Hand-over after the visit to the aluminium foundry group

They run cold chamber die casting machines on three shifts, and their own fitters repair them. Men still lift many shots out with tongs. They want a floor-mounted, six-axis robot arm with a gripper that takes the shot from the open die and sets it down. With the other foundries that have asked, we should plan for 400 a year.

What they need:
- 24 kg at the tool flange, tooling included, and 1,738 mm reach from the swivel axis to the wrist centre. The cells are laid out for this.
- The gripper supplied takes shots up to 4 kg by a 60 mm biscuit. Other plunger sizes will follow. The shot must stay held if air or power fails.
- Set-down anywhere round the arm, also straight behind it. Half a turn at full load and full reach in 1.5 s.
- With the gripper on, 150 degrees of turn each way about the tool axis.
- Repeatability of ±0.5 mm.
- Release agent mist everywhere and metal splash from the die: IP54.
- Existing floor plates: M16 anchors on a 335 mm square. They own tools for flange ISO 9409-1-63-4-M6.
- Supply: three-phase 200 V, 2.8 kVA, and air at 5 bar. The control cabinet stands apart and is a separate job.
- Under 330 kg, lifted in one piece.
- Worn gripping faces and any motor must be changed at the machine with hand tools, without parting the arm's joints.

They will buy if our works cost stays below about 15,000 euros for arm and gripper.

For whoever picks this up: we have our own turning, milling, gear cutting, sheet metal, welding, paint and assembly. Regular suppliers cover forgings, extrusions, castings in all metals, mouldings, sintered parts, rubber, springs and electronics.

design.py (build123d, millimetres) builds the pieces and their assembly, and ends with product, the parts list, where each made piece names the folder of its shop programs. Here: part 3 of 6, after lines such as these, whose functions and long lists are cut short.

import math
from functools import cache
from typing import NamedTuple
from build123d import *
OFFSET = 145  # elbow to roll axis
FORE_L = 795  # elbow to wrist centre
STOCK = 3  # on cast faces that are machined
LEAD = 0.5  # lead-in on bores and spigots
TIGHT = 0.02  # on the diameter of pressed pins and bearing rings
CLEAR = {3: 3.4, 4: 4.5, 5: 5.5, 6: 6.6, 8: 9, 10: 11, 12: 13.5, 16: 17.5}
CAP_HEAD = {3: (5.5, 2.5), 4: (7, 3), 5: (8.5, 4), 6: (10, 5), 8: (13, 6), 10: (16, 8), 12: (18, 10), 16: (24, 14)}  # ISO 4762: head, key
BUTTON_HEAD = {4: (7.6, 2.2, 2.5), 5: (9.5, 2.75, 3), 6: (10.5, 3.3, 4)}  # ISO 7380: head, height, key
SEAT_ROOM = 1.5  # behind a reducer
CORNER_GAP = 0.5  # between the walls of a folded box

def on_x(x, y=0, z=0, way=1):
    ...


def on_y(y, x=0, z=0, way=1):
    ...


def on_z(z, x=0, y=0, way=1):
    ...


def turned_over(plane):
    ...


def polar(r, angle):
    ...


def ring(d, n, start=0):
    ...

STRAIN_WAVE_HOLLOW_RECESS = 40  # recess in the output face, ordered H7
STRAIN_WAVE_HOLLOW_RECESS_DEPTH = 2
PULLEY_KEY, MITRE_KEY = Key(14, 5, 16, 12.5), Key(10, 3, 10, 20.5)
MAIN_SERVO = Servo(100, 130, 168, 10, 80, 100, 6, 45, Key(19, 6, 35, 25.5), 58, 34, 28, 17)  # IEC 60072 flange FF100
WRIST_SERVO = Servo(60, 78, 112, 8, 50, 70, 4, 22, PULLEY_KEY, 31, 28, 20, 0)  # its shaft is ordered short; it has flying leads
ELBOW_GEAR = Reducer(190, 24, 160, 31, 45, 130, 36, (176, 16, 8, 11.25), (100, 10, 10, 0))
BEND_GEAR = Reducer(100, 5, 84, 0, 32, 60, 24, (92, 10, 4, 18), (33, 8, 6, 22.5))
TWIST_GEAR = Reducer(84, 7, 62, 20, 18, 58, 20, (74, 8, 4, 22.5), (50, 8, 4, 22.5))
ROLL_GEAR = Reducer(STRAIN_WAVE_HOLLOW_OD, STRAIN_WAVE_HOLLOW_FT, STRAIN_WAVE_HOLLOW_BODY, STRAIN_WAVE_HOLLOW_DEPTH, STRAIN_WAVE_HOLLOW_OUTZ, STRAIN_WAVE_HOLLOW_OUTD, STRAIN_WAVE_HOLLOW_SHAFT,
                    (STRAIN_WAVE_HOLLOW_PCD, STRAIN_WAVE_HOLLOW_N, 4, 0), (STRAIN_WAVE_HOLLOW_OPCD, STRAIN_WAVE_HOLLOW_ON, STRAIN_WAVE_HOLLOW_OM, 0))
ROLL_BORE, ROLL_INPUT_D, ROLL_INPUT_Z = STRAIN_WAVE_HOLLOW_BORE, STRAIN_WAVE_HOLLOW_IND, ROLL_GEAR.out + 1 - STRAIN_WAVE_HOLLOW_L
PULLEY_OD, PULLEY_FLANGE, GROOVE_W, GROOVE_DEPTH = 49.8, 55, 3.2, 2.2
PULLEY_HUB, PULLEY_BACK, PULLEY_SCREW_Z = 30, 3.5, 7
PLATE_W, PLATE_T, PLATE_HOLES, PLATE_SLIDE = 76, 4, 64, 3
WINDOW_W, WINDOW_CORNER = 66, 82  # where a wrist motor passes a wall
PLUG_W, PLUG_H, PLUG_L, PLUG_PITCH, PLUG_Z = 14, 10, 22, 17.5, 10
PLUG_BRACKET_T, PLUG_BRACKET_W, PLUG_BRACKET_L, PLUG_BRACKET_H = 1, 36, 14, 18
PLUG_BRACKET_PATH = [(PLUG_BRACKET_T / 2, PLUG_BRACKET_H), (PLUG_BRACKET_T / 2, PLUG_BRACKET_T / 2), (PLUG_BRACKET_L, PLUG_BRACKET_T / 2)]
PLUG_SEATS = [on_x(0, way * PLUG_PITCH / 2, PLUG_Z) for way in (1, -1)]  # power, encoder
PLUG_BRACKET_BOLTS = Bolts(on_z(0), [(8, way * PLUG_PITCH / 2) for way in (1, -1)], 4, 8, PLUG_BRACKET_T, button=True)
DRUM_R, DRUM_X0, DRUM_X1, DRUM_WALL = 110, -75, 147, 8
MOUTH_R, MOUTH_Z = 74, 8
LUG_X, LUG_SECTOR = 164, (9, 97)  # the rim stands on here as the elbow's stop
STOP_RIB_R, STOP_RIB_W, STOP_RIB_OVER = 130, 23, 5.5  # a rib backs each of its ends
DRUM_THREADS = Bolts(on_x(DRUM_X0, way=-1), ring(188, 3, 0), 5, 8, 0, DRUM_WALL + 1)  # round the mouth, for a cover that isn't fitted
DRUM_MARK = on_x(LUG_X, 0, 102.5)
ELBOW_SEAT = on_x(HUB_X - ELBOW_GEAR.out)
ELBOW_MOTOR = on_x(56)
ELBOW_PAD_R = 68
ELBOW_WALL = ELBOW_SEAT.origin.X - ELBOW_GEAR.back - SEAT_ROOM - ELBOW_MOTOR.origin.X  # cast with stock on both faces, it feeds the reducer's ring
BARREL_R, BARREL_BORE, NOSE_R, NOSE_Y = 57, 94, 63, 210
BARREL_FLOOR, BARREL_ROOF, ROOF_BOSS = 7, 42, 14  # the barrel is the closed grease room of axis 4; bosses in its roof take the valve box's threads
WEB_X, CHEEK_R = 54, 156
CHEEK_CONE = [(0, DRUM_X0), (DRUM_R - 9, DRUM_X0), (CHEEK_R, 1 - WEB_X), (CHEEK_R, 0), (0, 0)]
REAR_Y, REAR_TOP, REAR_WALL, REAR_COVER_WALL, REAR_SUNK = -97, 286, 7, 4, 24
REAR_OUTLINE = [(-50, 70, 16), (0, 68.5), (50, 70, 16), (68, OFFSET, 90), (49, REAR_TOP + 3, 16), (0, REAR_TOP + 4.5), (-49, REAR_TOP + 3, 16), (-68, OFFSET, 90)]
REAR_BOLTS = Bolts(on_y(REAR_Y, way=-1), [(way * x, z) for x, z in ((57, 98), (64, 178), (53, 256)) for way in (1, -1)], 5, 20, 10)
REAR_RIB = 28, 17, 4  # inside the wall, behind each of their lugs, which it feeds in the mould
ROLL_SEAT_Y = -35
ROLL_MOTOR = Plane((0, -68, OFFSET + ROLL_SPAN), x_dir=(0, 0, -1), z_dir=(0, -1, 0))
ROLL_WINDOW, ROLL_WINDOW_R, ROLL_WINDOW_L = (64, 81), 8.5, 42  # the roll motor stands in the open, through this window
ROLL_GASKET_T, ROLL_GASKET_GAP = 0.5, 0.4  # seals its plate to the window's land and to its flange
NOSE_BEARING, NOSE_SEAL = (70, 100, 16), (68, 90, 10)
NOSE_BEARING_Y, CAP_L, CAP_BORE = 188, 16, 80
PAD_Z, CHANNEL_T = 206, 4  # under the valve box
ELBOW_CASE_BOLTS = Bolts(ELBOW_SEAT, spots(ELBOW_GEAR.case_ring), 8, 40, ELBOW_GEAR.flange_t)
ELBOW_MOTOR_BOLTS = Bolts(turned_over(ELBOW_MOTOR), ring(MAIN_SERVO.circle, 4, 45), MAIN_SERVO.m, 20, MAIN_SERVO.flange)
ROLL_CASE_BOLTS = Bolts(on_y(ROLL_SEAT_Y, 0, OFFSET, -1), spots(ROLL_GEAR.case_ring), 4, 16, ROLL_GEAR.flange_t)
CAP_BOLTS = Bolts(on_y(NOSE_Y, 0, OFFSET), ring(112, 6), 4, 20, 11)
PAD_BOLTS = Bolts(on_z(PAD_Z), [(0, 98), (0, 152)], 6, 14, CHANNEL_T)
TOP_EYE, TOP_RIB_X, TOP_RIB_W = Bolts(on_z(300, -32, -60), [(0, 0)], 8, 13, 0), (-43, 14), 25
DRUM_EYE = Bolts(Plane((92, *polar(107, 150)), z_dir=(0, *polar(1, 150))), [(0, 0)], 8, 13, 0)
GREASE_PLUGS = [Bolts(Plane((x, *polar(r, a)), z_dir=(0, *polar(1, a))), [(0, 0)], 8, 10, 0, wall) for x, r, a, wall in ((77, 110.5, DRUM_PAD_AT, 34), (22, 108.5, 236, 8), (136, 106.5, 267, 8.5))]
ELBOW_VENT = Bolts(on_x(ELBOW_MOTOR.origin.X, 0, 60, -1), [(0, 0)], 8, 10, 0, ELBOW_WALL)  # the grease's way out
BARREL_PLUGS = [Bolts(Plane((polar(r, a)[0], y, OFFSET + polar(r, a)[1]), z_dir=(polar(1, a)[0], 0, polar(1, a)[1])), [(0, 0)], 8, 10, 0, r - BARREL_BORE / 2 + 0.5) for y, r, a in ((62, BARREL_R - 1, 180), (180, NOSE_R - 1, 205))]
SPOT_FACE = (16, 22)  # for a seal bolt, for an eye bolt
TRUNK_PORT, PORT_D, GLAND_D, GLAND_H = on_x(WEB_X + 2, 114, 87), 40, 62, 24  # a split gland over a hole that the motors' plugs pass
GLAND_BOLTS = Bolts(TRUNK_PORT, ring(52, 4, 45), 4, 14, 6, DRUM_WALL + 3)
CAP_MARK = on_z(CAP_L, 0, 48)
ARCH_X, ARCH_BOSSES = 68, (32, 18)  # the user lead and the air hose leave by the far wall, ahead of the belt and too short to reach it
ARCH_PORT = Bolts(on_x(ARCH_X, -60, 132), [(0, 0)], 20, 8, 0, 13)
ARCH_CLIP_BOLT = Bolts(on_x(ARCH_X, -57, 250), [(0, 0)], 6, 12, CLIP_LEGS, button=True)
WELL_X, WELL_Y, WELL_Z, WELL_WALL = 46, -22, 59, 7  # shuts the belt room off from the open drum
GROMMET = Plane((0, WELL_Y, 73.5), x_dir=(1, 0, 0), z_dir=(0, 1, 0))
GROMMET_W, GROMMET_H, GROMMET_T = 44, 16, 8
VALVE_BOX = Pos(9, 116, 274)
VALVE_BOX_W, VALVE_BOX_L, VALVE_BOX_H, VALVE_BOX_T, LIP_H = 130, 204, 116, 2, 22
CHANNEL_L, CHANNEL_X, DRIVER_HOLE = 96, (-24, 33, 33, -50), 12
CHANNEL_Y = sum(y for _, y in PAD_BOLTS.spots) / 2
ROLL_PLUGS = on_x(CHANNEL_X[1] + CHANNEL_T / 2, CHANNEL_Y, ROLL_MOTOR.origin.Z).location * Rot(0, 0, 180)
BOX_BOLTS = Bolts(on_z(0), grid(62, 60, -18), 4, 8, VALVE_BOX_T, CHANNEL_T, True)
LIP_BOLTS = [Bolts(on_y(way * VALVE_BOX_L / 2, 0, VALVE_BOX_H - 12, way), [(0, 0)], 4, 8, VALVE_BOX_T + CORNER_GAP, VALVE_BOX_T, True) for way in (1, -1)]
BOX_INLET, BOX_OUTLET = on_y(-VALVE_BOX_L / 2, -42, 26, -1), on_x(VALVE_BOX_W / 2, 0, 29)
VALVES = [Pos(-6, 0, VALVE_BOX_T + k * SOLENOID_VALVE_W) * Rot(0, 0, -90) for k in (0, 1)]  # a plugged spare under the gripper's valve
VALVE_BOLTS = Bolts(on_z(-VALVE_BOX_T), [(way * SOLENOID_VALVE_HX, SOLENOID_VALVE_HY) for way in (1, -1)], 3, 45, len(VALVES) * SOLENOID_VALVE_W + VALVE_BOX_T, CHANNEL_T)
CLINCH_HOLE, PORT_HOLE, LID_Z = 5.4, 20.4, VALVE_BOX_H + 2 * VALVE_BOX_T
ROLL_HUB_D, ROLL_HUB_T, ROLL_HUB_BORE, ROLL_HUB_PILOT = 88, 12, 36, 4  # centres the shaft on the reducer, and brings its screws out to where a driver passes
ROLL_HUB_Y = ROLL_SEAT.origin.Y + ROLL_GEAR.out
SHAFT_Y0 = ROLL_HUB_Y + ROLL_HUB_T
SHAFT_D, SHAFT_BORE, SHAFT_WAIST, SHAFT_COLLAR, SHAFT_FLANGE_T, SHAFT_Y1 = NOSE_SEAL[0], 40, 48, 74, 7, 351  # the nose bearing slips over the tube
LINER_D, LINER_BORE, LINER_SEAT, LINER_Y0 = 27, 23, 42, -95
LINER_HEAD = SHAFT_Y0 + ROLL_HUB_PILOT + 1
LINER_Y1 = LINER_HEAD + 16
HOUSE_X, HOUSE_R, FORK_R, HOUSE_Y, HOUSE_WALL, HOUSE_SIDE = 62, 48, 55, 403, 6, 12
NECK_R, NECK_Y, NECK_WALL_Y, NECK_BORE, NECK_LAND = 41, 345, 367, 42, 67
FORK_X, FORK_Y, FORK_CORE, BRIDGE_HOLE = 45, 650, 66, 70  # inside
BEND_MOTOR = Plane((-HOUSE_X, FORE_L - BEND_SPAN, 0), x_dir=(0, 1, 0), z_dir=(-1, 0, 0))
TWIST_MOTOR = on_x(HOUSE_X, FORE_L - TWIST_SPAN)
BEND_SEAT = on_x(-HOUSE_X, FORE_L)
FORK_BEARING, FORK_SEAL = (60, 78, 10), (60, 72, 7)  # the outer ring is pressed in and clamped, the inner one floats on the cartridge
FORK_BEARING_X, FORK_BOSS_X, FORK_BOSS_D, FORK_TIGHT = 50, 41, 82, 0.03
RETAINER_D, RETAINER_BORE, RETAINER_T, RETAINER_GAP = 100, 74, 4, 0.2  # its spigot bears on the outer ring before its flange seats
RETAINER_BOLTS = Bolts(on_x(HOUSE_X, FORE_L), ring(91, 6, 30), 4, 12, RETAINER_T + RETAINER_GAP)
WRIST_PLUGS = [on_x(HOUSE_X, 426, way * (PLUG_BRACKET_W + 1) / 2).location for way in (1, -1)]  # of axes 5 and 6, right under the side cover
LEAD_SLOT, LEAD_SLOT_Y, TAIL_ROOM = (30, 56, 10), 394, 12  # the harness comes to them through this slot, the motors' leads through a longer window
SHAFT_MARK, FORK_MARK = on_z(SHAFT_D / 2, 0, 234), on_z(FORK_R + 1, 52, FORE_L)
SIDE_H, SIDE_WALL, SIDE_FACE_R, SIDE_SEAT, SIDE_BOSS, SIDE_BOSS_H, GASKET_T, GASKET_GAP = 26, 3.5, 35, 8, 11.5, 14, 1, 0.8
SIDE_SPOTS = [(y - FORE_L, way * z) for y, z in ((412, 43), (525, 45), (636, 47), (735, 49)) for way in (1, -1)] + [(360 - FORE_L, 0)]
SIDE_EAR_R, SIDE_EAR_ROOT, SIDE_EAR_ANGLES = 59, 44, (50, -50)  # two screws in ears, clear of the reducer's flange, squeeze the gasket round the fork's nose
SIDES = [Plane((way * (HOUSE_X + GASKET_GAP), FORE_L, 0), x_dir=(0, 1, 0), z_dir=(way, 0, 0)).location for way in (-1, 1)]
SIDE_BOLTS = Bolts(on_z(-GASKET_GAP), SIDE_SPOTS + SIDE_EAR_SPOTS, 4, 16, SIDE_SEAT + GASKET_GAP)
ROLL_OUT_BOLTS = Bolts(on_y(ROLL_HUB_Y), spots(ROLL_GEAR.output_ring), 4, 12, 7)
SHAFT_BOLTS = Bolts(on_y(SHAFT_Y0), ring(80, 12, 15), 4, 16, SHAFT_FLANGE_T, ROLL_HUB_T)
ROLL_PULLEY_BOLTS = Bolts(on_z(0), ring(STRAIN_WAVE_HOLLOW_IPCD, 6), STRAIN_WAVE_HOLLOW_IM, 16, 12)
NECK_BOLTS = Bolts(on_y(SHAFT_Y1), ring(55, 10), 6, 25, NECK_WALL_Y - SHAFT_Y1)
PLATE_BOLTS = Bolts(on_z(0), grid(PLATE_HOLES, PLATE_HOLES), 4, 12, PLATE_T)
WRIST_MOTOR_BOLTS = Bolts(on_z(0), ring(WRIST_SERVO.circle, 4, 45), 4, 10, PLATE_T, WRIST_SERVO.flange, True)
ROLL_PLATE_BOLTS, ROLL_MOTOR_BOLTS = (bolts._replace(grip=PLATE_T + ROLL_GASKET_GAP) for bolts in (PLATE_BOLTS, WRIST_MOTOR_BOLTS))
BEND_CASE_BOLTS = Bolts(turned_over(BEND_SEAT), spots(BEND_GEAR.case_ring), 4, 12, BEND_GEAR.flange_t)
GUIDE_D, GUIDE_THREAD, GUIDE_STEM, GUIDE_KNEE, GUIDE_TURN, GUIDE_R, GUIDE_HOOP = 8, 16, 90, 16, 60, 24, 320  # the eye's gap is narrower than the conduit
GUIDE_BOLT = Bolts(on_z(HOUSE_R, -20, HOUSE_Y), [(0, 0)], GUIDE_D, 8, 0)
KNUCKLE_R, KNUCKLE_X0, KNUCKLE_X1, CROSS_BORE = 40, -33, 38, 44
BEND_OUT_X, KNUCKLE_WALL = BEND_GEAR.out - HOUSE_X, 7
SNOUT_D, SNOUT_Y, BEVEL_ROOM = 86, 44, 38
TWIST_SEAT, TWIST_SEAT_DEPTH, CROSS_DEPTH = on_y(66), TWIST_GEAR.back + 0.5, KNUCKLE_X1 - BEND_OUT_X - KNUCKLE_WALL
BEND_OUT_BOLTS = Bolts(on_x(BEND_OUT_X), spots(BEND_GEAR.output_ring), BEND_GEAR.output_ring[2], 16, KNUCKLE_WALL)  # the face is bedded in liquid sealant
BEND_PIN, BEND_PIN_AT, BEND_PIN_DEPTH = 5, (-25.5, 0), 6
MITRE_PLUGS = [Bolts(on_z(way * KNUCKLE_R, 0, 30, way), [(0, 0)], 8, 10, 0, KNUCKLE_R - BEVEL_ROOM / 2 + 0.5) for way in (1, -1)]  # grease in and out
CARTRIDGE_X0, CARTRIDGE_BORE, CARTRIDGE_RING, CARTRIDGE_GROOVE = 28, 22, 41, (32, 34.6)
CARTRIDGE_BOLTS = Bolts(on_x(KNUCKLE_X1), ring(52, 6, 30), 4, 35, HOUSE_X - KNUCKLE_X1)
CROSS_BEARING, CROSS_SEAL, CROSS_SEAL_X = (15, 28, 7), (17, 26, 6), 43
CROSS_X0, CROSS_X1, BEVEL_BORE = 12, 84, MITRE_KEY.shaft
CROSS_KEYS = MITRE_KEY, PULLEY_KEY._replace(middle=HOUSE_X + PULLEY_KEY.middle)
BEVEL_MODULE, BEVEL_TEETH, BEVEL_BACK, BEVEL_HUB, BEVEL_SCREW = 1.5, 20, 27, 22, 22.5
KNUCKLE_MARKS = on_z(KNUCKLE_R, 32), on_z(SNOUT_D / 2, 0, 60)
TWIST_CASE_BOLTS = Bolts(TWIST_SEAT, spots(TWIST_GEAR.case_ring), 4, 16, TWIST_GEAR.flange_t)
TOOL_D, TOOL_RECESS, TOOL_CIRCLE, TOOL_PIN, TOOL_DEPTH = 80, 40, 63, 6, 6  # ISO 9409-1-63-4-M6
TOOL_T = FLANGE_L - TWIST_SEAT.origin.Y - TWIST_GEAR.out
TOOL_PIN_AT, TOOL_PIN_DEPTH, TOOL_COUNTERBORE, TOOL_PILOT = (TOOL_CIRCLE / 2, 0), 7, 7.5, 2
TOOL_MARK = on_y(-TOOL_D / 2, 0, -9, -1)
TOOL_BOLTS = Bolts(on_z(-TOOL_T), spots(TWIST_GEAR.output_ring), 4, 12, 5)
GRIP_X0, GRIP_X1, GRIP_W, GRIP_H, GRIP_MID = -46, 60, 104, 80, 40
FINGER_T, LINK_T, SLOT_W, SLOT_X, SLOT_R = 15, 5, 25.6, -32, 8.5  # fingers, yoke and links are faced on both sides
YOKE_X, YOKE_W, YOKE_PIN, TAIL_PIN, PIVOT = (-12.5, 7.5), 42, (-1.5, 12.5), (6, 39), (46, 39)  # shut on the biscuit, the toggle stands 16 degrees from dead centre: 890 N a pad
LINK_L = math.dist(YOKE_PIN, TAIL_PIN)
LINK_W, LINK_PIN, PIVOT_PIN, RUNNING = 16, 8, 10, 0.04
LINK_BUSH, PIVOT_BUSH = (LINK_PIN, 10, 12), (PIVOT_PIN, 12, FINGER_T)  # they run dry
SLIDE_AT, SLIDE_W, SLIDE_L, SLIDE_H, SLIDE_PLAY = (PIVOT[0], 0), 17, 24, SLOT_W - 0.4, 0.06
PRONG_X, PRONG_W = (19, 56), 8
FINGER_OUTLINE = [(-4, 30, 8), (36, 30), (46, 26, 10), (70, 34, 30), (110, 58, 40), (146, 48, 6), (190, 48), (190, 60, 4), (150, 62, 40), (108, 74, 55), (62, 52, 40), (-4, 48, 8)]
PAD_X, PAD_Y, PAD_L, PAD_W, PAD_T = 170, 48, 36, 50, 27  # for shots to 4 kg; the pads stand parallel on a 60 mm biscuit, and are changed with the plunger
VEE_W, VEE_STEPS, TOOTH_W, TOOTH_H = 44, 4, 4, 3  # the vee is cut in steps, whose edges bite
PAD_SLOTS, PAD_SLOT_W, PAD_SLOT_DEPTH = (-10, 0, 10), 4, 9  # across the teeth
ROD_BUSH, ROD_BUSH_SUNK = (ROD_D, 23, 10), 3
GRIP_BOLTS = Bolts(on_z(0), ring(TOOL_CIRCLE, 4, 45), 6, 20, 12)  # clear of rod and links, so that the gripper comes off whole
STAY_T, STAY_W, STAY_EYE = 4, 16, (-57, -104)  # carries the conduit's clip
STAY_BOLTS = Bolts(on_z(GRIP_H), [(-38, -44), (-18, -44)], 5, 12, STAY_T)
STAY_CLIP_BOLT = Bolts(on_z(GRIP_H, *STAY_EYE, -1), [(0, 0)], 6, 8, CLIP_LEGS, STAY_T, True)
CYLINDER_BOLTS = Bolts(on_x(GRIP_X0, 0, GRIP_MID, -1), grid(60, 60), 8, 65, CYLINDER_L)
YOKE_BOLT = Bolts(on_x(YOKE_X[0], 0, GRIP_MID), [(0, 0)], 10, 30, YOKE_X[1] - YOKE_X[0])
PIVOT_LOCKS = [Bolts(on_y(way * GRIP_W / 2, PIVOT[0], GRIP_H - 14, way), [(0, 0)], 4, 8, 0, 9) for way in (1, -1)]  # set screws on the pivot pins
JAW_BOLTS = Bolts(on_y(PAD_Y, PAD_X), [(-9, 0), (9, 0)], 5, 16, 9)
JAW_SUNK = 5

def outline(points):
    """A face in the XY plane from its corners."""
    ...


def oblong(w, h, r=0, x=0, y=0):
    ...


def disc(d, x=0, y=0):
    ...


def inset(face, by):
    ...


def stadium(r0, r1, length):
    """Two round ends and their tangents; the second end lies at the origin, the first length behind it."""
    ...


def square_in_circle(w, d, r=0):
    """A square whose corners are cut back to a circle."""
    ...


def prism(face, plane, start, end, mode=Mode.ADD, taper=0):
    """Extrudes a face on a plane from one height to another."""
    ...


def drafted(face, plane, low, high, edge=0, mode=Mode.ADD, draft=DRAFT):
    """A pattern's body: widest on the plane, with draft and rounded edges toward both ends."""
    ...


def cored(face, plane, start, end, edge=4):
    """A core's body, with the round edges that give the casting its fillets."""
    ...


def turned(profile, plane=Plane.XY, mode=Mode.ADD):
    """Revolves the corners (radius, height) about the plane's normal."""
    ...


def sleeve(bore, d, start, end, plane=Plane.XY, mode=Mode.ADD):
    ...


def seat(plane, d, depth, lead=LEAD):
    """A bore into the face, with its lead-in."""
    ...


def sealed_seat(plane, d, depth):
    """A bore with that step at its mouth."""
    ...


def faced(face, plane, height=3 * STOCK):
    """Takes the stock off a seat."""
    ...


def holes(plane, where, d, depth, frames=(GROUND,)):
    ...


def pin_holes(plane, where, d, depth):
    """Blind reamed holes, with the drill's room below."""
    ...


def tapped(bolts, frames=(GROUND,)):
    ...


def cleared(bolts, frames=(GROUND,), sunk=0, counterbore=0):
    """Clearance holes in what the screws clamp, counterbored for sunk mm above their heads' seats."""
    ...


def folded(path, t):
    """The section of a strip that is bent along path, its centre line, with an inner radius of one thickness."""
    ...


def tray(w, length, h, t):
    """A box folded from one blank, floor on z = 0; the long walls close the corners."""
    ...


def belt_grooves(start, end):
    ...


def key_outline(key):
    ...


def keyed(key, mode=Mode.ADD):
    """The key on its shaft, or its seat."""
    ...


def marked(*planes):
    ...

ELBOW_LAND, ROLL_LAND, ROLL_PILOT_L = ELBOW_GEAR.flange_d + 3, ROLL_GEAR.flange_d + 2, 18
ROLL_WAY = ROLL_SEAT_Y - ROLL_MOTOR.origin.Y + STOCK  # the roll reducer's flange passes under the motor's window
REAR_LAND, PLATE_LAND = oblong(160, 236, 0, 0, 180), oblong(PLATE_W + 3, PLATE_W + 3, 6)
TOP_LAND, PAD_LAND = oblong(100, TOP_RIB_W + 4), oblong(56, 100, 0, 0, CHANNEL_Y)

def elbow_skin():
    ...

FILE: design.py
@cache
def elbow_room():
    inner, seat_x, motor_x = DRUM_R - DRUM_WALL - 1, ELBOW_SEAT.origin.X + STOCK, ELBOW_MOTOR.origin.X
    bore, spigot = MAIN_SERVO.spigot / 2 - STOCK, ELBOW_GEAR.body / 2 - STOCK
    with BuildPart() as room:
        # drum: motor room, wall, reducer room, shroud
        turned([(0, DRUM_X0 + DRUM_WALL), (inner, DRUM_X0 + DRUM_WALL, 8), (inner, motor_x - STOCK, 6), (bore, motor_x - STOCK), (bore, motor_x + ELBOW_WALL + STOCK), (spigot, motor_x + ELBOW_WALL + STOCK, 4), (spigot, seat_x), (98.5, seat_x), (98.5, LUG_X + 40), (0, LUG_X + 40)], Plane.YZ)
        sleeve(0, 2 * MOUTH_R, DRUM_X0 - 35, DRUM_X0 + 12, on_x(0, 0, MOUTH_Z))
        prism(outline([(-DRUM_R, WELL_Z), (WELL_Y, WELL_Z, 3), (WELL_Y, DRUM_R), (-DRUM_R, DRUM_R)]), Plane.YZ, -WELL_X, WELL_X, Mode.SUBTRACT)
        # the leads' way through the web, under the barrel's floor
        cored(outline([(36, 30, 6), (98, 13, 8), (160, 92, 10), (155, 110, 6), (36, 110, 6)]), Plane.YZ, DRUM_WALL - WEB_X, WEB_X - DRUM_WALL)
        with BuildPart(mode=Mode.PRIVATE) as cheek:  # its wall follows the outside
            turned(CHEEK_CONE, on_x(DRUM_WALL + 1))
            prism(outline([(38, 30, 6), (97, 15, 8), (150, 84, 10), (90, 120, 10), (38, 120, 6)]), Plane.YZ, DRUM_X0, 2 * DRUM_WALL - WEB_X, Mode.INTERSECT)
        add(cheek.part)
        sleeve(0, PORT_D, -14, 25, TRUNK_PORT)
        sleeve(0, BARREL_BORE + 2 * BARREL_FLOOR, ROLL_SEAT_Y, NOSE_Y, on_y(0, 0, OFFSET), Mode.SUBTRACT)
        # barrel and roll reducer's room, with a land for its screws
        sleeve(0, ROLL_GEAR.flange_d + 2, ROLL_SEAT_Y - STOCK, -16, on_y(0, 0, OFFSET), Mode.SUBTRACT)
        pocket, pilot = ROLL_GEAR.flange_d / 2 + 2.5, ROLL_GEAR.body / 2 - STOCK
        with BuildPart(mode=Mode.PRIVATE) as barrel:
            turned([(0, REAR_Y), (pocket - 0.5, REAR_Y), (pocket - 0.5, -80), (pocket, -66), (pocket, ROLL_SEAT_Y - STOCK), (pilot, ROLL_SEAT_Y - STOCK), (pilot, -22), (BARREL_BORE / 2, -17), (BARREL_BORE / 2, NOSE_Y + 40), (0, NOSE_Y + 40)], on_y(0, 0, OFFSET))
            prism(oblong(2 * pocket, 10, 0, 0, ROLL_LAND / 2 + 2.5), ROLL_CASE_BOLTS.face, 0, ROLL_SEAT_Y - REAR_Y, Mode.SUBTRACT)  # the wall under the motor's window
            cored(oblong(36, 84, 5, 0, CHANNEL_Y), on_z(OFFSET), 0, BARREL_BORE / 2 + 0.5)  # the roof is flat under the pad
            for at in PAD_BOLTS.spots:
                prism(disc(ROOF_BOSS, *at), on_z(OFFSET), BARREL_ROOF, BARREL_R, Mode.SUBTRACT)
        add(barrel.part)
        # belt room, with the motor's pad and window, and the cable well with its slot to the drum
        with BuildPart(mode=Mode.PRIVATE) as belt_room:
            prism(inset(outline(REAR_OUTLINE), REAR_WALL + 1), Plane.XZ, 66, -REAR_Y + 40)
            for way in (1, -1):  # the shoulders beside the motor's pad are cored out
                prism(outline([(-70, 170), (-46, 170), (-46, 213, 6), (-70, 213)]), Plane.YZ, way * (PLATE_W / 2 + 1), way * 70)
            prism(inset(outline(REAR_OUTLINE), REAR_WALL + 1), Plane.XZ, 30, -REAR_Y + 40, Mode.INTERSECT)
            prism(oblong(PLATE_W + 2, PLATE_W + 2, 6), ROLL_MOTOR, -5, STOCK, Mode.SUBTRACT)
            for at in REAR_BOLTS.spots:
                prism(oblong(*REAR_RIB, *at), Plane.XZ, 30, -REAR_Y + 5, Mode.SUBTRACT)
        add(belt_room.part)
        prism(square_in_circle(*(size - 2 * STOCK for size in ROLL_WINDOW)), ROLL_MOTOR, -ROLL_WINDOW_L, 10)
        floor, front, land = WELL_Z + WELL_WALL - 1, WELL_Y - GROMMET_T, ROLL_SEAT_Y - STOCK
        prism(outline([(-84, 100), (-78, 77), (-66, floor), (front, floor), (front, 82), (land, 82), (land, 100)]), Plane.YZ, WELL_WALL - WELL_X, WELL_X - WELL_WALL)
        prism(oblong(GROMMET_W, GROMMET_H, GROMMET_H / 2), GROMMET, -GROMMET_T - 1, 1)
    return room.part


def lug_gap():
    """The part of the drum's rim that the stop's buffer sweeps."""
    first, last = LUG_SECTOR
    return outline([(0, 0), *[polar(170, last + (first + 360 - last) * k / 6) for k in range(7)]])


@cache
def make_elbow_housing():
    with BuildPart() as housing:
        add(elbow_skin())
        add(elbow_room(), mode=Mode.SUBTRACT)
        # axis 3
        faced(disc(2 * STOP_RIB_R + 10), on_x(LUG_X))
        faced(lug_gap(), on_x(DRUM_X1), LUG_X - DRUM_X1)
        faced(disc(ELBOW_LAND), ELBOW_SEAT)
        seat(ELBOW_SEAT, ELBOW_GEAR.body, ELBOW_GEAR.back + SEAT_ROOM)
        faced(disc(2 * ELBOW_PAD_R), turned_over(ELBOW_MOTOR))
        seat(turned_over(ELBOW_MOTOR), MAIN_SERVO.spigot, ELBOW_WALL + 1)
        faced(disc(GLAND_D + 2), TRUNK_PORT, STOCK + 1)
        marked(DRUM_MARK)
        # axis 4
        faced(REAR_LAND, REAR_BOLTS.face)
        faced(PLATE_LAND, ROLL_MOTOR, ROLL_MOTOR.origin.Y - REAR_Y)
        prism(square_in_circle(*ROLL_WINDOW, ROLL_WINDOW_R), ROLL_MOTOR, -ROLL_WINDOW_L, 0, Mode.SUBTRACT)
        faced(disc(ROLL_LAND), ROLL_CASE_BOLTS.face, ROLL_WAY)
        sealed_seat(ROLL_CASE_BOLTS.face, ROLL_GEAR.body, ROLL_PILOT_L)
        faced(disc(2 * NOSE_R + 10), CAP_BOLTS.face)
        sealed_seat(CAP_BOLTS.face, NOSE_BEARING[1], NOSE_Y - NOSE_BEARING_Y)
        # top and far side
        faced(TOP_LAND, TOP_EYE.face)
        for bolts, d in zip((ARCH_PORT, ARCH_CLIP_BOLT), ARCH_BOSSES):
            faced(disc(d + 4), bolts.face, STOCK + 1)
        faced(PAD_LAND, on_z(PAD_Z), STOCK + 0.5)
        for bolts in (ELBOW_CASE_BOLTS, ELBOW_MOTOR_BOLTS, ELBOW_VENT, ROLL_CASE_BOLTS, CAP_BOLTS, REAR_BOLTS, PAD_BOLTS, TOP_EYE, GLAND_BOLTS, ARCH_PORT, ARCH_CLIP_BOLT, DRUM_THREADS):
            tapped(bolts)
        for bolts in (DRUM_EYE, *GREASE_PLUGS, *BARREL_PLUGS):
            faced(disc(SPOT_FACE[bolts is DRUM_EYE]), bolts.face, STOCK)
            tapped(bolts)
        tapped(ROLL_PLATE_BOLTS, [ROLL_MOTOR.location])
    return housing.part


REAR_PARTING = on_y(REAR_Y + STOCK, way=-1)
REAR_LUGS = [oblong(20, 17, 8.5, x - math.copysign(2, x), z) for x, z in REAR_BOLTS.spots]


@cache
def rear_cover_body(wall=0):
    """The cover's outside with its lugs, or with a wall its inside."""
    with BuildPart() as body:
        edge = outline([p if p[1] < REAR_TOP else (p[0], REAR_TOP, *p[2:]) for p in REAR_OUTLINE if p[0]])
        prism(inset(edge, wall) if wall else edge, REAR_PARTING, 0, 40 - wall, taper=6)
        prism(outline([(REAR_Y - 35 + wall, 175, 200), (REAR_Y - 10 + wall, 300), (REAR_Y - 50, 300), (REAR_Y - 50, 40), (REAR_Y - 32 + wall, 40)]), Plane.YZ, -80, 80, Mode.SUBTRACT)
        fillet([e for f in body.faces() if f.normal_at().Y < -0.8 for e in f.edges() if not (e.geom_type == GeomType.LINE and e.length > 60 and abs(e.center().X) < 1 and 100 < e.center().Z < 250)], 11 - wall)
        for lug in REAR_LUGS:
            prism(lug, REAR_PARTING, 0, REAR_BOLTS.grip + 2 * STOCK, Mode.SUBTRACT if wall else Mode.ADD, 3)
    return body.part


@cache
def make_rear_cover():
    with BuildPart() as cover:
        add(rear_cover_body())
        add(rear_cover_body(REAR_COVER_WALL), mode=Mode.SUBTRACT)
        faced(oblong(170, 250, 0, 0, 180), on_y(REAR_Y))
        cleared(REAR_BOLTS, sunk=REAR_SUNK)
    return cover.part


CAP_SPIGOT = NOSE_Y - NOSE_BEARING_Y - NOSE_BEARING[2] - 0.3  # the outer ring floats; the reducer locates the shaft
CAP_PROFILE = [(NOSE_SEAL[1] / 2 + LEAD, -CAP_SPIGOT), (NOSE_BEARING[1] / 2 - 0.02 - LEAD, -CAP_SPIGOT), (NOSE_BEARING[1] / 2 - 0.02, LEAD - CAP_SPIGOT), (NOSE_BEARING[1] / 2 - 0.02, 0), (NOSE_R - 0.5, 0), (NOSE_R - 0.5, CAP_L - 3), (NOSE_R - 3.5, CAP_L), (CAP_BORE / 2, CAP_L), (CAP_BORE / 2, CAP_L - 4), (NOSE_SEAL[1] / 2, CAP_L - 4), (NOSE_SEAL[1] / 2, LEAD - CAP_SPIGOT)]


@cache
def make_nose_cap():
    with BuildPart() as cap:
        turned(CAP_PROFILE)
        cleared(CAP_BOLTS._replace(face=Plane.XY), sunk=CAP_L)
        marked(CAP_MARK)
    return cap.part


ROLL_RIM = 1.5
ROLL_PULLEY_PROFILE = [(ROLL_INPUT_D / 2 + 0.01, -3), (PULLEY_FLANGE / 2, -3), (PULLEY_FLANGE / 2, ROLL_RIM), (PULLEY_OD / 2, ROLL_RIM), (PULLEY_OD / 2, ROLL_PULLEY_BOLTS.grip), (ROLL_BORE / 2, ROLL_PULLEY_BOLTS.grip), (ROLL_BORE / 2, 0), (ROLL_INPUT_D / 2 + 0.01, 0)]


@cache
def make_roll_pulley():
    with BuildPart() as pulley:
        turned(ROLL_PULLEY_PROFILE)
        belt_grooves(ROLL_RIM, ROLL_PULLEY_BOLTS.grip)
        cleared(ROLL_PULLEY_BOLTS)
    return pulley.part


@cache
def make_motor_plate():
    with BuildPart() as plate:
        prism(oblong(PLATE_W, PLATE_W, 5), Plane.XY, 0, PLATE_T)
        holes(on_z(PLATE_T), [(0, 0)], WRIST_SERVO.spigot + 0.3, PLATE_T)
        cleared(WRIST_MOTOR_BOLTS)
        for at in PLATE_BOLTS.spots:
            prism(oblong(CLEAR[4] + PLATE_SLIDE - 1, CLEAR[4], CLEAR[4] / 2, *at), Plane.XY, 0, PLATE_T, Mode.SUBTRACT)
    return plate.part


@cache
def make_roll_gasket():
    with BuildPart() as gasket:
        extrude(make_motor_plate().faces().sort_by(Axis.Z)[0], ROLL_GASKET_T, dir=(0, 0, 1))
    return gasket.part


PLUG_WINDOW = PLUG_W + 0.2, PLUG_H + 0.2


@cache
def make_plug_bracket():
    with BuildPart() as bracket:
        prism(folded(PLUG_BRACKET_PATH, PLUG_BRACKET_T), Plane.XZ, -PLUG_BRACKET_W / 2, PLUG_BRACKET_W / 2)
        for place in PLUG_SEATS:
            prism(oblong(*PLUG_WINDOW, 0.5), place, 0, PLUG_BRACKET_T, Mode.SUBTRACT)
        cleared(PLUG_BRACKET_BOLTS)
    return bracket.part


# ================================================================ valve box
CHANNEL_PATH = [(x, z) for x, z in zip(CHANNEL_X, (PAD_Z + CHANNEL_T / 2,) * 2 + (VALVE_BOX.position.Z - CHANNEL_T / 2,) * 2)]


@cache
def make_box_channel():
    with BuildPart() as channel:
        prism(folded(CHANNEL_PATH, CHANNEL_T), Plane.XZ, -CHANNEL_Y - CHANNEL_L / 2, -CHANNEL_Y + CHANNEL_L / 2)
        cleared(PAD_BOLTS)
        holes(on_z(VALVE_BOX.position.Z), PAD_BOLTS.spots, DRIVER_HOLE, CHANNEL_T)
        tapped(VALVE_BOLTS, [VALVE_BOX * VALVES[0]])
        tapped(BOX_BOLTS, [VALVE_BOX])
        tapped(PLUG_BRACKET_BOLTS._replace(through=CHANNEL_T), [ROLL_PLUGS])
    return channel.part


@cache
def make_valve_box():
    with BuildPart() as box:
        tray(VALVE_BOX_W, VALVE_BOX_L, VALVE_BOX_H, VALVE_BOX_T)
        cleared(BOX_BOLTS)
        holes(on_z(0), VALVE_BOLTS.spots, CLEAR[3], VALVE_BOX_T, VALVES[:1])
        for port in (BOX_INLET, BOX_OUTLET):
            holes(port, [(0, 0)], PORT_HOLE, VALVE_BOX_T)
        for bolts in LIP_BOLTS:
            holes(bolts.face, bolts.spots, CLINCH_HOLE, VALVE_BOX_T)
    return box.part


LID_SIZE = VALVE_BOX_W + 2 * (VALVE_BOX_T + CORNER_GAP), VALVE_BOX_L + 2 * LIP_BOLTS[0].grip
LIP_HOLE_Z = LID_Z - LIP_BOLTS[0].face.origin.Z


@cache
def make_valve_box_lid():
    with BuildPart() as lid:
        tray(*LID_SIZE, LIP_H, VALVE_BOX_T)
        for way in (1, -1):
            holes(on_y(way * LID_SIZE[1] / 2, 0, LIP_HOLE_Z, way), [(0, 0)], CLEAR[4], VALVE_BOX_T)
    return lid.part


# ================================================================ forearm
def roll_hub_profile():
    """Its reducer side and its shaft side, each from the bore outward."""
    rear, front = STRAIN_WAVE_HOLLOW_RECESS / 2 - 0.01, LINER_SEAT / 2 - 0.01
    y0, y1 = ROLL_HUB_Y - STRAIN_WAVE_HOLLOW_RECESS_DEPTH + 0.2, SHAFT_Y0 + ROLL_HUB_PILOT
    return ([(ROLL_HUB_BORE / 2, y0), (rear - 0.3, y0), (rear, y0 + 0.3), (rear, ROLL_HUB_Y), (ROLL_HUB_D / 2, ROLL_HUB_Y)],
            [(ROLL_HUB_BORE / 2, y1), (front - LEAD, y1), (front, y1 - LEAD), (front, SHAFT_Y0), (ROLL_HUB_D / 2, SHAFT_Y0)])


@cache
def make_roll_hub():
    rear, front = roll_hub_profile()
    with BuildPart() as hub:
        turned(rear + front[::-1], on_y(0))
        cleared(ROLL_OUT_BOLTS, sunk=ROLL_HUB_T)
        tapped(SHAFT_BOLTS)
    return hub.part


SHAFT_SEAT_END = NOSE_BEARING_Y + NOSE_BEARING[2]
SHAFT_PROFILE = [(LINER_SEAT / 2 + LEAD, SHAFT_Y0), (ROLL_HUB_D / 2, SHAFT_Y0), (ROLL_HUB_D / 2, SHAFT_Y0 + SHAFT_FLANGE_T), (SHAFT_WAIST / 2, SHAFT_Y0 + SHAFT_FLANGE_T), (SHAFT_WAIST / 2, 135), (SHAFT_COLLAR / 2, 180), (SHAFT_COLLAR / 2, NOSE_BEARING_Y), ((NOSE_BEARING[0] + TIGHT) / 2, NOSE_BEARING_Y), ((NOSE_BEARING[0] + TIGHT) / 2, SHAFT_SEAT_END), (SHAFT_D / 2 - 0.01, SHAFT_SEAT_END + 4), (SHAFT_D / 2 - 0.01, SHAFT_Y1 - 2), (SHAFT_D / 2 - 0.8, SHAFT_Y1), (SHAFT_BORE / 2, SHAFT_Y1), (SHAFT_BORE / 2, LINER_Y1), (LINER_SEAT / 2, LINER_Y1), (LINER_SEAT / 2, SHAFT_Y0 + LEAD)]


@cache
def make_roll_shaft():
    with BuildPart() as shaft:
        turned(SHAFT_PROFILE, on_y(0))
        cleared(SHAFT_BOLTS)
        tapped(NECK_BOLTS)
        marked(SHAFT_MARK)
    return shaft.part


LINER_PROFILE = [(LINER_BORE / 2, LINER_Y0), (LINER_D / 2, LINER_Y0), (LINER_D / 2, LINER_HEAD), (LINER_SEAT / 2 + 0.04, LINER_HEAD), (LINER_SEAT / 2 + 0.04, LINER_Y1 - 2), (LINER_SEAT / 2 - 0.3, LINER_Y1), (LINER_BORE / 2, LINER_Y1)]


@cache
def make_cable_liner():
    with BuildPart() as liner:
        turned(LINER_PROFILE, on_y(0))
    return liner.part

def house_side(less=0):
    return stadium(HOUSE_R - less, FORK_R - less, FORE_L - HOUSE_Y)


def side_ears(d):
    """Square corners on the nose, rounded about their screws."""
    tip = SIDE_EAR_R + d / math.sqrt(2)
    ear = outline([(SIDE_EAR_ROOT, SIDE_EAR_ROOT - tip), (tip, 0, d / 2), (SIDE_EAR_ROOT, tip - SIDE_EAR_ROOT)])
    return [ear.rotate(Axis.Z, angle) for angle in SIDE_EAR_ANGLES]


@cache
def wrist_housing_skin():
    with BuildPart() as skin:
        for face in (house_side(-1.5), *side_ears(SIDE_BOSS + 4)):
            drafted(face, on_x(0, FORE_L), -HOUSE_X - 2 * STOCK, HOUSE_X + 2 * STOCK)
        drafted(oblong(2 * (HOUSE_X + STOCK) + 2, 2 * FORE_L, 0, 0, FORE_L), Plane.XY, -FORK_R - 5, FORK_R + 5, mode=Mode.INTERSECT)
        turned([(0, NECK_Y - STOCK - 1), (NECK_R, NECK_Y - STOCK), (NECK_R + 1, NECK_Y + 12, 15), (HOUSE_R - 1, HOUSE_Y - 10), (0, HOUSE_Y - 10)], on_y(0))
    return skin.part


@cache
def wrist_housing_room():
    inner, side = HOUSE_R - HOUSE_WALL, HOUSE_X - HOUSE_SIDE
    with BuildPart() as room:
        floor = NECK_WALL_Y + STOCK
        cored(outline([(floor, -inner, 30), (FORK_Y - 8, -inner - 4, 6), (FORK_Y - 8, inner + 4, 6), (floor, inner, 30)]), Plane.YZ, -side, side, 3)
        sleeve(0, 70, floor, HOUSE_Y, on_y(0))
        for motor in (BEND_MOTOR, TWIST_MOTOR):
            prism(square_in_circle(WINDOW_W, WINDOW_CORNER), on_x(0, motor.origin.Y), -HOUSE_X - 28, HOUSE_X + 28)
        for face, y in ((oblong(*LEAD_SLOT), LEAD_SLOT_Y), (square_in_circle(WINDOW_W, WINDOW_CORNER), BEND_MOTOR.origin.Y + TAIL_ROOM)):
            prism(face, on_x(0, y), 0, HOUSE_X + 28)
        sleeve(0, NECK_BORE - 2 * STOCK, NECK_Y - 35, HOUSE_Y, on_y(0))
        sleeve(0, BRIDGE_HOLE, FORK_Y - 20, FORK_Y + 10, on_y(0))
        prism(outline([(-FORK_X, FORK_Y, 8), (FORK_X, FORK_Y, 8), (FORK_X, FORE_L + 85), (-FORK_X, FORE_L + 85)]), Plane.XY, -80, 80)
        sleeve(0, FORK_BOSS_D, FORK_BOSS_X, FORK_X, on_x(0, FORE_L), Mode.SUBTRACT)  # boss for the seal
        sleeve(0, FORK_CORE, -HOUSE_X - 28, HOUSE_X + 28, on_x(0, FORE_L))
        prism(disc(20), GUIDE_BOLT.face, -16, 0, Mode.SUBTRACT)  # boss for the hose guide's thread
    return room.part


SIDE_LAND = oblong(540, 140, 0, -200, 0)
NECK_SEAT = on_y(NECK_Y, way=-1), SHAFT_D, SHAFT_Y1 - NECK_Y
FORK_SEAT = RETAINER_BOLTS.face, FORK_BEARING[1] - FORK_TIGHT, HOUSE_X - FORK_BEARING_X
FORK_SEAL_SEAT = on_x(FORK_BEARING_X, FORE_L), *FORK_SEAL[1:]


@cache
def make_wrist_housing():
    with BuildPart() as housing:
        add(wrist_housing_skin())
        add(wrist_housing_room(), mode=Mode.SUBTRACT)
        for side in SIDES:
            faced(SIDE_LAND, Plane(side).offset(-GASKET_GAP))
        faced(disc(2 * NECK_R + 10), on_y(NECK_Y, way=-1))
        seat(*NECK_SEAT)
        sleeve(0, NECK_BORE, NECK_Y, HOUSE_Y, on_y(0), Mode.SUBTRACT)
        faced(disc(NECK_LAND), NECK_BOLTS.heads, STOCK + 1)
        seat(turned_over(BEND_SEAT), BEND_GEAR.body, HOUSE_X - FORK_X + 1)
        seat(*FORK_SEAT)
        seat(*FORK_SEAL_SEAT)
        cleared(NECK_BOLTS)
        tapped(BEND_CASE_BOLTS)
        tapped(RETAINER_BOLTS)
        tapped(PLUG_BRACKET_BOLTS._replace(through=HOUSE_SIDE), WRIST_PLUGS)
        tapped(SIDE_BOLTS, SIDES)
        tapped(PLATE_BOLTS._replace(through=HOUSE_SIDE), [BEND_MOTOR.location, TWIST_MOTOR.location])
        faced(disc(SPOT_FACE[0]), GUIDE_BOLT.face, STOCK)
        tapped(GUIDE_BOLT)
        marked(FORK_MARK)
    return housing.part


def retainer_profile():
    """Its outside, from the spigot's end."""
    spigot, end = FORK_BEARING[1] / 2 - 0.1, FORK_BEARING_X + FORK_BEARING[2] - HOUSE_X
    return [(spigot - 0.3, end), (spigot, end + 0.3), (spigot, RETAINER_GAP), (RETAINER_D / 2, RETAINER_GAP), (RETAINER_D / 2, RETAINER_BOLTS.grip)]


@cache
def make_bearing_retainer():
    outside = retainer_profile()
    with BuildPart() as retainer:
        turned([(RETAINER_BORE / 2, outside[0][1]), *outside, (RETAINER_BORE / 2, outside[-1][1])])
        cleared(RETAINER_BOLTS._replace(face=Plane.XY))
    return retainer.part


@cache
def side_cover_body(wall=0):
    """The cover's outside with its bosses, or with a wall its inside."""
    rows = ((-STOCK, 0.5 - wall, 0.5 - wall), (10.5 + (2 - wall) * 0.4, -wall, -wall), (SIDE_H - wall, SIDE_FACE_R + 2 - HOUSE_R - wall * 0.4, SIDE_FACE_R + 2 - FORK_R - wall * 0.4))
    with BuildPart() as body:
        loft([Pos(0, 0, z) * stadium(HOUSE_R + a, FORK_R + b, FORE_L - HOUSE_Y) for z, a, b in rows], ruled=True)
        for x, y in SIDE_SPOTS:
            if wall:  # inside, the bosses go up to the roof and keep a full wall round each counterbore
                prism(disc(CAP_HEAD[SIDE_BOLTS.m][0] + 1 + 2 * wall, x, y), Plane.XY, -STOCK, SIDE_H, Mode.SUBTRACT)
            else:
                prism(disc(SIDE_BOSS, x, y), Plane.XY, -STOCK, SIDE_BOSS_H, taper=2)
        if not wall:
            for ear in side_ears(SIDE_BOSS):
                prism(ear, Plane.XY, -STOCK, SIDE_BOSS_H, taper=2)
    return body.part


@cache
def make_side_cover():
    with BuildPart() as cover:
        add(side_cover_body())
        add(side_cover_body(SIDE_WALL), mode=Mode.SUBTRACT)
        faced(SIDE_LAND, on_z(0, way=-1))
        cleared(SIDE_BOLTS, sunk=SIDE_H)
    return cover.part


@cache
def make_side_gasket():
    with BuildPart() as gasket:
        with BuildSketch():
            add([house_side(), *side_ears(SIDE_BOSS)])
            add(house_side(SIDE_WALL + 0.5), mode=Mode.SUBTRACT)
            with Locations(SIDE_SPOTS):
                Circle(5.5)
            with Locations(SIDE_BOLTS.spots):
                Circle(CLEAR[4] / 2, mode=Mode.SUBTRACT)
        extrude(amount=GASKET_T)
    return gasket.part


@cache
def make_hose_guide():
    with BuildPart() as guide:
        with BuildLine(Plane.XZ) as path:
            stem = Line((0, 0), (0, GUIDE_STEM))
            knee = JernArc((0, GUIDE_STEM), (0, 1), GUIDE_KNEE, -GUIDE_TURN)
            JernArc(knee @ 1, knee % 1, GUIDE_R, GUIDE_HOOP)
        with BuildSketch():
            Circle(GUIDE_D / 2)
        sweep(path=path.wire())
    return guide.part


# ================================================================ wrist
KNUCKLE_SIDE = [(-KNUCKLE_R, -KNUCKLE_R, KNUCKLE_R), (SNOUT_Y, -KNUCKLE_R), (SNOUT_Y, KNUCKLE_R), (-KNUCKLE_R, KNUCKLE_R, KNUCKLE_R)]
BEND_PIN_HOLE = turned_over(BEND_OUT_BOLTS.face), [BEND_PIN_AT], BEND_PIN - TIGHT, BEND_PIN_DEPTH


@cache
def make_bend_housing():
    with BuildPart() as housing:
        prism(outline(KNUCKLE_SIDE), Plane.YZ, KNUCKLE_X0, KNUCKLE_X1)
        sleeve(0, SNOUT_D, SNOUT_Y, TWIST_SEAT.origin.Y, on_y(0))
        seat(on_x(KNUCKLE_X0, way=-1), BEND_GEAR.output_d, BEND_OUT_X - KNUCKLE_X0)
        seat(on_x(KNUCKLE_X1), CROSS_BORE, CROSS_DEPTH, 2 * LEAD)
        seat(TWIST_SEAT, TWIST_GEAR.body, TWIST_SEAT_DEPTH)
        sleeve(0, BEVEL_ROOM, 0, SNOUT_Y + 5, on_y(0), Mode.SUBTRACT)
        cleared(BEND_OUT_BOLTS)
        pin_holes(*BEND_PIN_HOLE)
        for bolts in (CARTRIDGE_BOLTS, TWIST_CASE_BOLTS, *MITRE_PLUGS):
            tapped(bolts)
        marked(*KNUCKLE_MARKS)
    return housing.part


def cartridge_profile():
    """Its outside, the inside from the pulley's end, and the inside from the gear's end."""
    bearing, wide, seal = (CROSS_BEARING[1] - TIGHT / 2) / 2, CROSS_BEARING[2], CROSS_SEAL[1] / 2
    spigot, journal, bore, inner = CROSS_BORE / 2 - 0.01, FORK_BEARING[0] / 2 - 0.01, CARTRIDGE_BORE / 2, CARTRIDGE_X0 + wide
    outside = [(spigot - LEAD, CARTRIDGE_X0), (spigot, CARTRIDGE_X0 + LEAD), (spigot, KNUCKLE_X1), (journal - 1, KNUCKLE_X1), (journal, KNUCKLE_X1 + 2.5), (journal, HOUSE_X)]
    pulley_end = [(bearing + LEAD, HOUSE_X), (bearing, HOUSE_X - LEAD), (bearing, HOUSE_X - wide), (bore, HOUSE_X - wide)]
    gear_end = [(bearing + LEAD, CARTRIDGE_X0), (bearing, CARTRIDGE_X0 + LEAD), (bearing, inner), (seal + 0.3, inner), (seal, inner + 0.8), (seal, CROSS_SEAL_X), (bore, CROSS_SEAL_X)]
    return outside, pulley_end, gear_end


@cache
def make_cartridge():
    outside, pulley_end, gear_end = cartridge_profile()
    with BuildPart() as cartridge:
        turned(outside + pulley_end + gear_end[::-1])
        sleeve(CARTRIDGE_RING, CROSS_BORE, *CARTRIDGE_GROOVE, mode=Mode.SUBTRACT)
        holes(on_z(HOUSE_X), CARTRIDGE_BOLTS.spots, CLEAR[4], CARTRIDGE_BOLTS.grip)
    return cartridge.part


def cross_shaft_profile():
    """Its gear end and its pulley end, each as far as the seal's track."""
    r, track, a, b = (CROSS_BEARING[0] + TIGHT / 2) / 2, CROSS_SEAL[0] / 2, CARTRIDGE_X0 + CROSS_BEARING[2], HOUSE_X - CROSS_BEARING[2]
    gear, pulley, shoulder = BEVEL_BORE / 2 - 0.005, PULLEY_KEY.shaft / 2 - 0.005, HOUSE_X + PULLEY_BACK
    return ([(gear - LEAD, CROSS_X0), (gear, CROSS_X0 + LEAD), (gear, BEVEL_BACK), (r - 0.3, BEVEL_BACK), (r, BEVEL_BACK + 0.3), (r, a), (track - 0.4, a), (track, a + 1.5)],
            [(pulley - LEAD, CROSS_X1), (pulley, CROSS_X1 - LEAD), (pulley, shoulder), (r - 0.1, shoulder), (r, shoulder - 1), (r, b), (track, b)])


@cache
def make_cross_shaft():
    gear_end, pulley_end = cross_shaft_profile()
    with BuildPart() as shaft:
        turned([(0, CROSS_X0), *gear_end, *pulley_end[::-1], (0, CROSS_X1)])
        for key in CROSS_KEYS:
            keyed(key, Mode.SUBTRACT)
    return shaft.part


TOOL_PROFILE = [(0, -TOOL_T), (TWIST_GEAR.output_d / 2 + 0.01, -TOOL_T), (TWIST_GEAR.output_d / 2 + 0.01, -TOOL_T - TOOL_PILOT + LEAD), (TWIST_GEAR.output_d / 2 + LEAD, -TOOL_T - TOOL_PILOT), (TOOL_D / 2, -TOOL_T - TOOL_PILOT), (TOOL_D / 2, -LEAD), (TOOL_D / 2 - LEAD, 0), (TOOL_RECESS / 2 + LEAD, 0), (TOOL_RECESS / 2, -LEAD), (TOOL_RECESS / 2, -TOOL_DEPTH), (0, -TOOL_DEPTH)]


@cache
def make_tool_flange():
    with BuildPart() as flange:
        turned(TOOL_PROFILE)
        cleared(TOOL_BOLTS, sunk=TOOL_T, counterbore=TOOL_COUNTERBORE)
        tapped(GRIP_BOLTS)
        pin_holes(on_z(0), [TOOL_PIN_AT], TOOL_PIN - TIGHT, TOOL_PIN_DEPTH)
        marked(TOOL_MARK)
    return flange.part


# ================================================================ gripper
PIVOTS = [PIVOT, (PIVOT[0], -PIVOT[1]), SLIDE_AT]
GRIP_SLOT = oblong(200, SLOT_W, SLOT_R, SLOT_X + 100, GRIP_MID)
PILOT_D, PILOT_H, GRIP_R = TOOL_RECESS - 0.04, 4, 6
ROD_SEAT = CYLINDER_BOLTS.face, ROD_BUSH[1], SLOT_X - GRIP_X0 + SLOT_R
GRIP_PLAN = oblong(GRIP_X1 - GRIP_X0, GRIP_W, GRIP_R, (GRIP_X0 + GRIP_X1) / 2)
CLOCKING = on_z(0, way=-1), [(TOOL_PIN_AT[0], -TOOL_PIN_AT[1])], TOOL_PIN + 0.06, TOOL_PIN_DEPTH + 2  # for the flange's dowel


@cache
def make_gripper_body():
    with BuildPart() as body:
        prism(GRIP_PLAN, Plane.XY, 0, GRIP_H)
        turned([(0, -PILOT_H), (PILOT_D / 2 - LEAD, -PILOT_H), (PILOT_D / 2, LEAD - PILOT_H), (PILOT_D / 2, 0), (0, 0)])
        prism(GRIP_SLOT, Plane.XZ, -GRIP_W, GRIP_W, Mode.SUBTRACT)
        seat(*ROD_SEAT)
        holes(on_z(GRIP_H), PIVOTS, PIVOT_PIN - TIGHT, GRIP_H)
        pin_holes(*CLOCKING)
        cleared(GRIP_BOLTS, sunk=GRIP_H)
        for bolts in (CYLINDER_BOLTS, STAY_BOLTS, *PIVOT_LOCKS):
            tapped(bolts)
    return body.part


@cache
def make_finger():
    with BuildPart() as finger:
        prism(outline(FINGER_OUTLINE), Plane.XY, -FINGER_T / 2, FINGER_T / 2)
        holes(on_z(FINGER_T / 2), [PIVOT], PIVOT_BUSH[1], FINGER_T)
        holes(on_z(FINGER_T / 2), [TAIL_PIN], LINK_BUSH[1], FINGER_T)
        cleared(JAW_BOLTS, sunk=JAW_SUNK)
    return finger.part


PAD_FRONT = on_z(-PAD_T, way=-1)
VEE = [(VEE_W - 2 * k * TOOTH_W, (k + 1) * TOOTH_H) for k in range(VEE_STEPS)]  # each step's width and depth


@cache
def make_jaw_pad():
    with BuildPart() as pad:
        prism(oblong(PAD_L, PAD_W), Plane.XY, -PAD_T, 0)
        for w, depth in VEE:
            prism(oblong(PAD_L, w), PAD_FRONT, -depth, 0, Mode.SUBTRACT)
        for x in PAD_SLOTS:
            prism(oblong(PAD_SLOT_W, PAD_W, x=x), PAD_FRONT, -PAD_SLOT_DEPTH, 0, Mode.SUBTRACT)
        tapped(JAW_BOLTS._replace(face=Plane.XY))
    return pad.part


@cache
def make_conduit_stay():
    (x0, y), (x1, _), (eye_x, eye_y), r = *STAY_BOLTS.spots, STAY_EYE, STAY_W / 2
    with BuildPart() as stay:
        prism(outline([(x0 - r, y + r, 6), (x1 + r, y + r, 6), (x1 + r, y - r, 6), (eye_x + r, eye_y - r, 6), (eye_x - r, eye_y - r, 6), (eye_x - r, eye_y + r, 6)]), STAY_BOLTS.face, 0, STAY_T)
        cleared(STAY_BOLTS)
        tapped(STAY_CLIP_BOLT)
    return stay.part


@cache
def make_link():
    with BuildPart() as link:
        prism(oblong(LINK_L + LINK_W, LINK_W, LINK_W / 2, LINK_L / 2), Plane.XY, 0, LINK_T)
        holes(on_z(LINK_T), [(0, 0), (LINK_L, 0)], LINK_PIN - TIGHT, LINK_T)
    return link.part


YOKE_PINS = [YOKE_PIN, (YOKE_PIN[0], -YOKE_PIN[1])]
YOKE_SIDE = [(YOKE_X[0], YOKE_W / 2, 4), (YOKE_X[1], YOKE_W / 2, 4), (PRONG_X[0], SLIDE_W / 2 + PRONG_W, 30), (PRONG_X[1], SLIDE_W / 2 + PRONG_W, 3)]
YOKE_PLAN = outline(YOKE_SIDE + [(x, -y, r) for x, y, r in YOKE_SIDE[::-1]])
YOKE_SLOT = oblong(70, SLIDE_W, 6, YOKE_X[1] + 36)
YOKE_COUNTERBORE = 16.5


@cache
def make_yoke():
    with BuildPart() as yoke:
        prism(YOKE_PLAN, on_z(GRIP_MID), -FINGER_T / 2, FINGER_T / 2)
        prism(YOKE_SLOT, on_z(GRIP_MID), -FINGER_T / 2, FINGER_T / 2, Mode.SUBTRACT)
        holes(on_z(GRIP_MID + FINGER_T / 2), YOKE_PINS, LINK_BUSH[1], FINGER_T)
        cleared(YOKE_BOLT, sunk=YOKE_BOLT.m, counterbore=YOKE_COUNTERBORE)
    return yoke.part


SLIDE_PLAN = oblong(SLIDE_L, SLIDE_W - SLIDE_PLAY, 1.5)


@cache
def make_slide_block():
    with BuildPart() as block:
        prism(SLIDE_PLAN, Plane.XY, 0, SLIDE_H)
        holes(on_z(SLIDE_H), [(0, 0)], PIVOT_PIN - TIGHT, SLIDE_H)
    return block.part


# ================================================================ bought parts
@cache
def make_screw(m, length, button=False):
    with BuildPart() as screw:
        tip = [(0, -length), (m / 2 - 0.5, -length), (m / 2, 0.5 - length), (m / 2, 0)]
        if button:
            head, high, key = BUTTON_HEAD[m]
            turned([*tip, (head / 2, 0), (head / 2, 0.15 * high), (0.38 * head, 0.7 * high), (0.62 * key, high), (0, high)])
        else:
            (head, key), high = CAP_HEAD[m], m
            turned([*tip, (head / 2, 0), (head / 2, 0.9 * m), (head / 2 - 0.1 * m, m), (0, m)])
        prism(outline(ring(key / math.cos(math.pi / 6), 6)), Plane.XY, 0.45 * high, high, Mode.SUBTRACT)
    return screw.part


@cache
def make_set_screw(length):
    with BuildPart() as screw:
        turned([(0, -length), (1.5, -length), (2, 0.5 - length), (2, 0), (0, 0)])
        prism(outline(ring(2.3, 6)), Plane.XY, -2, 0, Mode.SUBTRACT)
    return screw.part


@cache
def make_ring(bore, d, length):
    """Washers, spacers and bushes."""
    with BuildPart() as part:
        sleeve(bore, d, 0, length)
    return part.part


def make_bush(bore, d, length):
    return make_ring(bore + RUNNING, d + TIGHT, length)


def make_buffer_ring(bore, d, length):
    """It is stretched onto its pin."""
    return make_ring(bore - 0.5, d, length)


@cache
def make_key(key):
    with BuildPart() as part:
        prism(key_outline(key), Plane.XY, 0, key.w)
    return part.part


@cache
def make_pin(d, length):
    with BuildPart() as pin:
        turned([(0, 0), (0.4 * d, 0), (d / 2, 0.1 * d), (d / 2, length - 0.1 * d), (0.4 * d, length), (0, length)])
    return pin.part
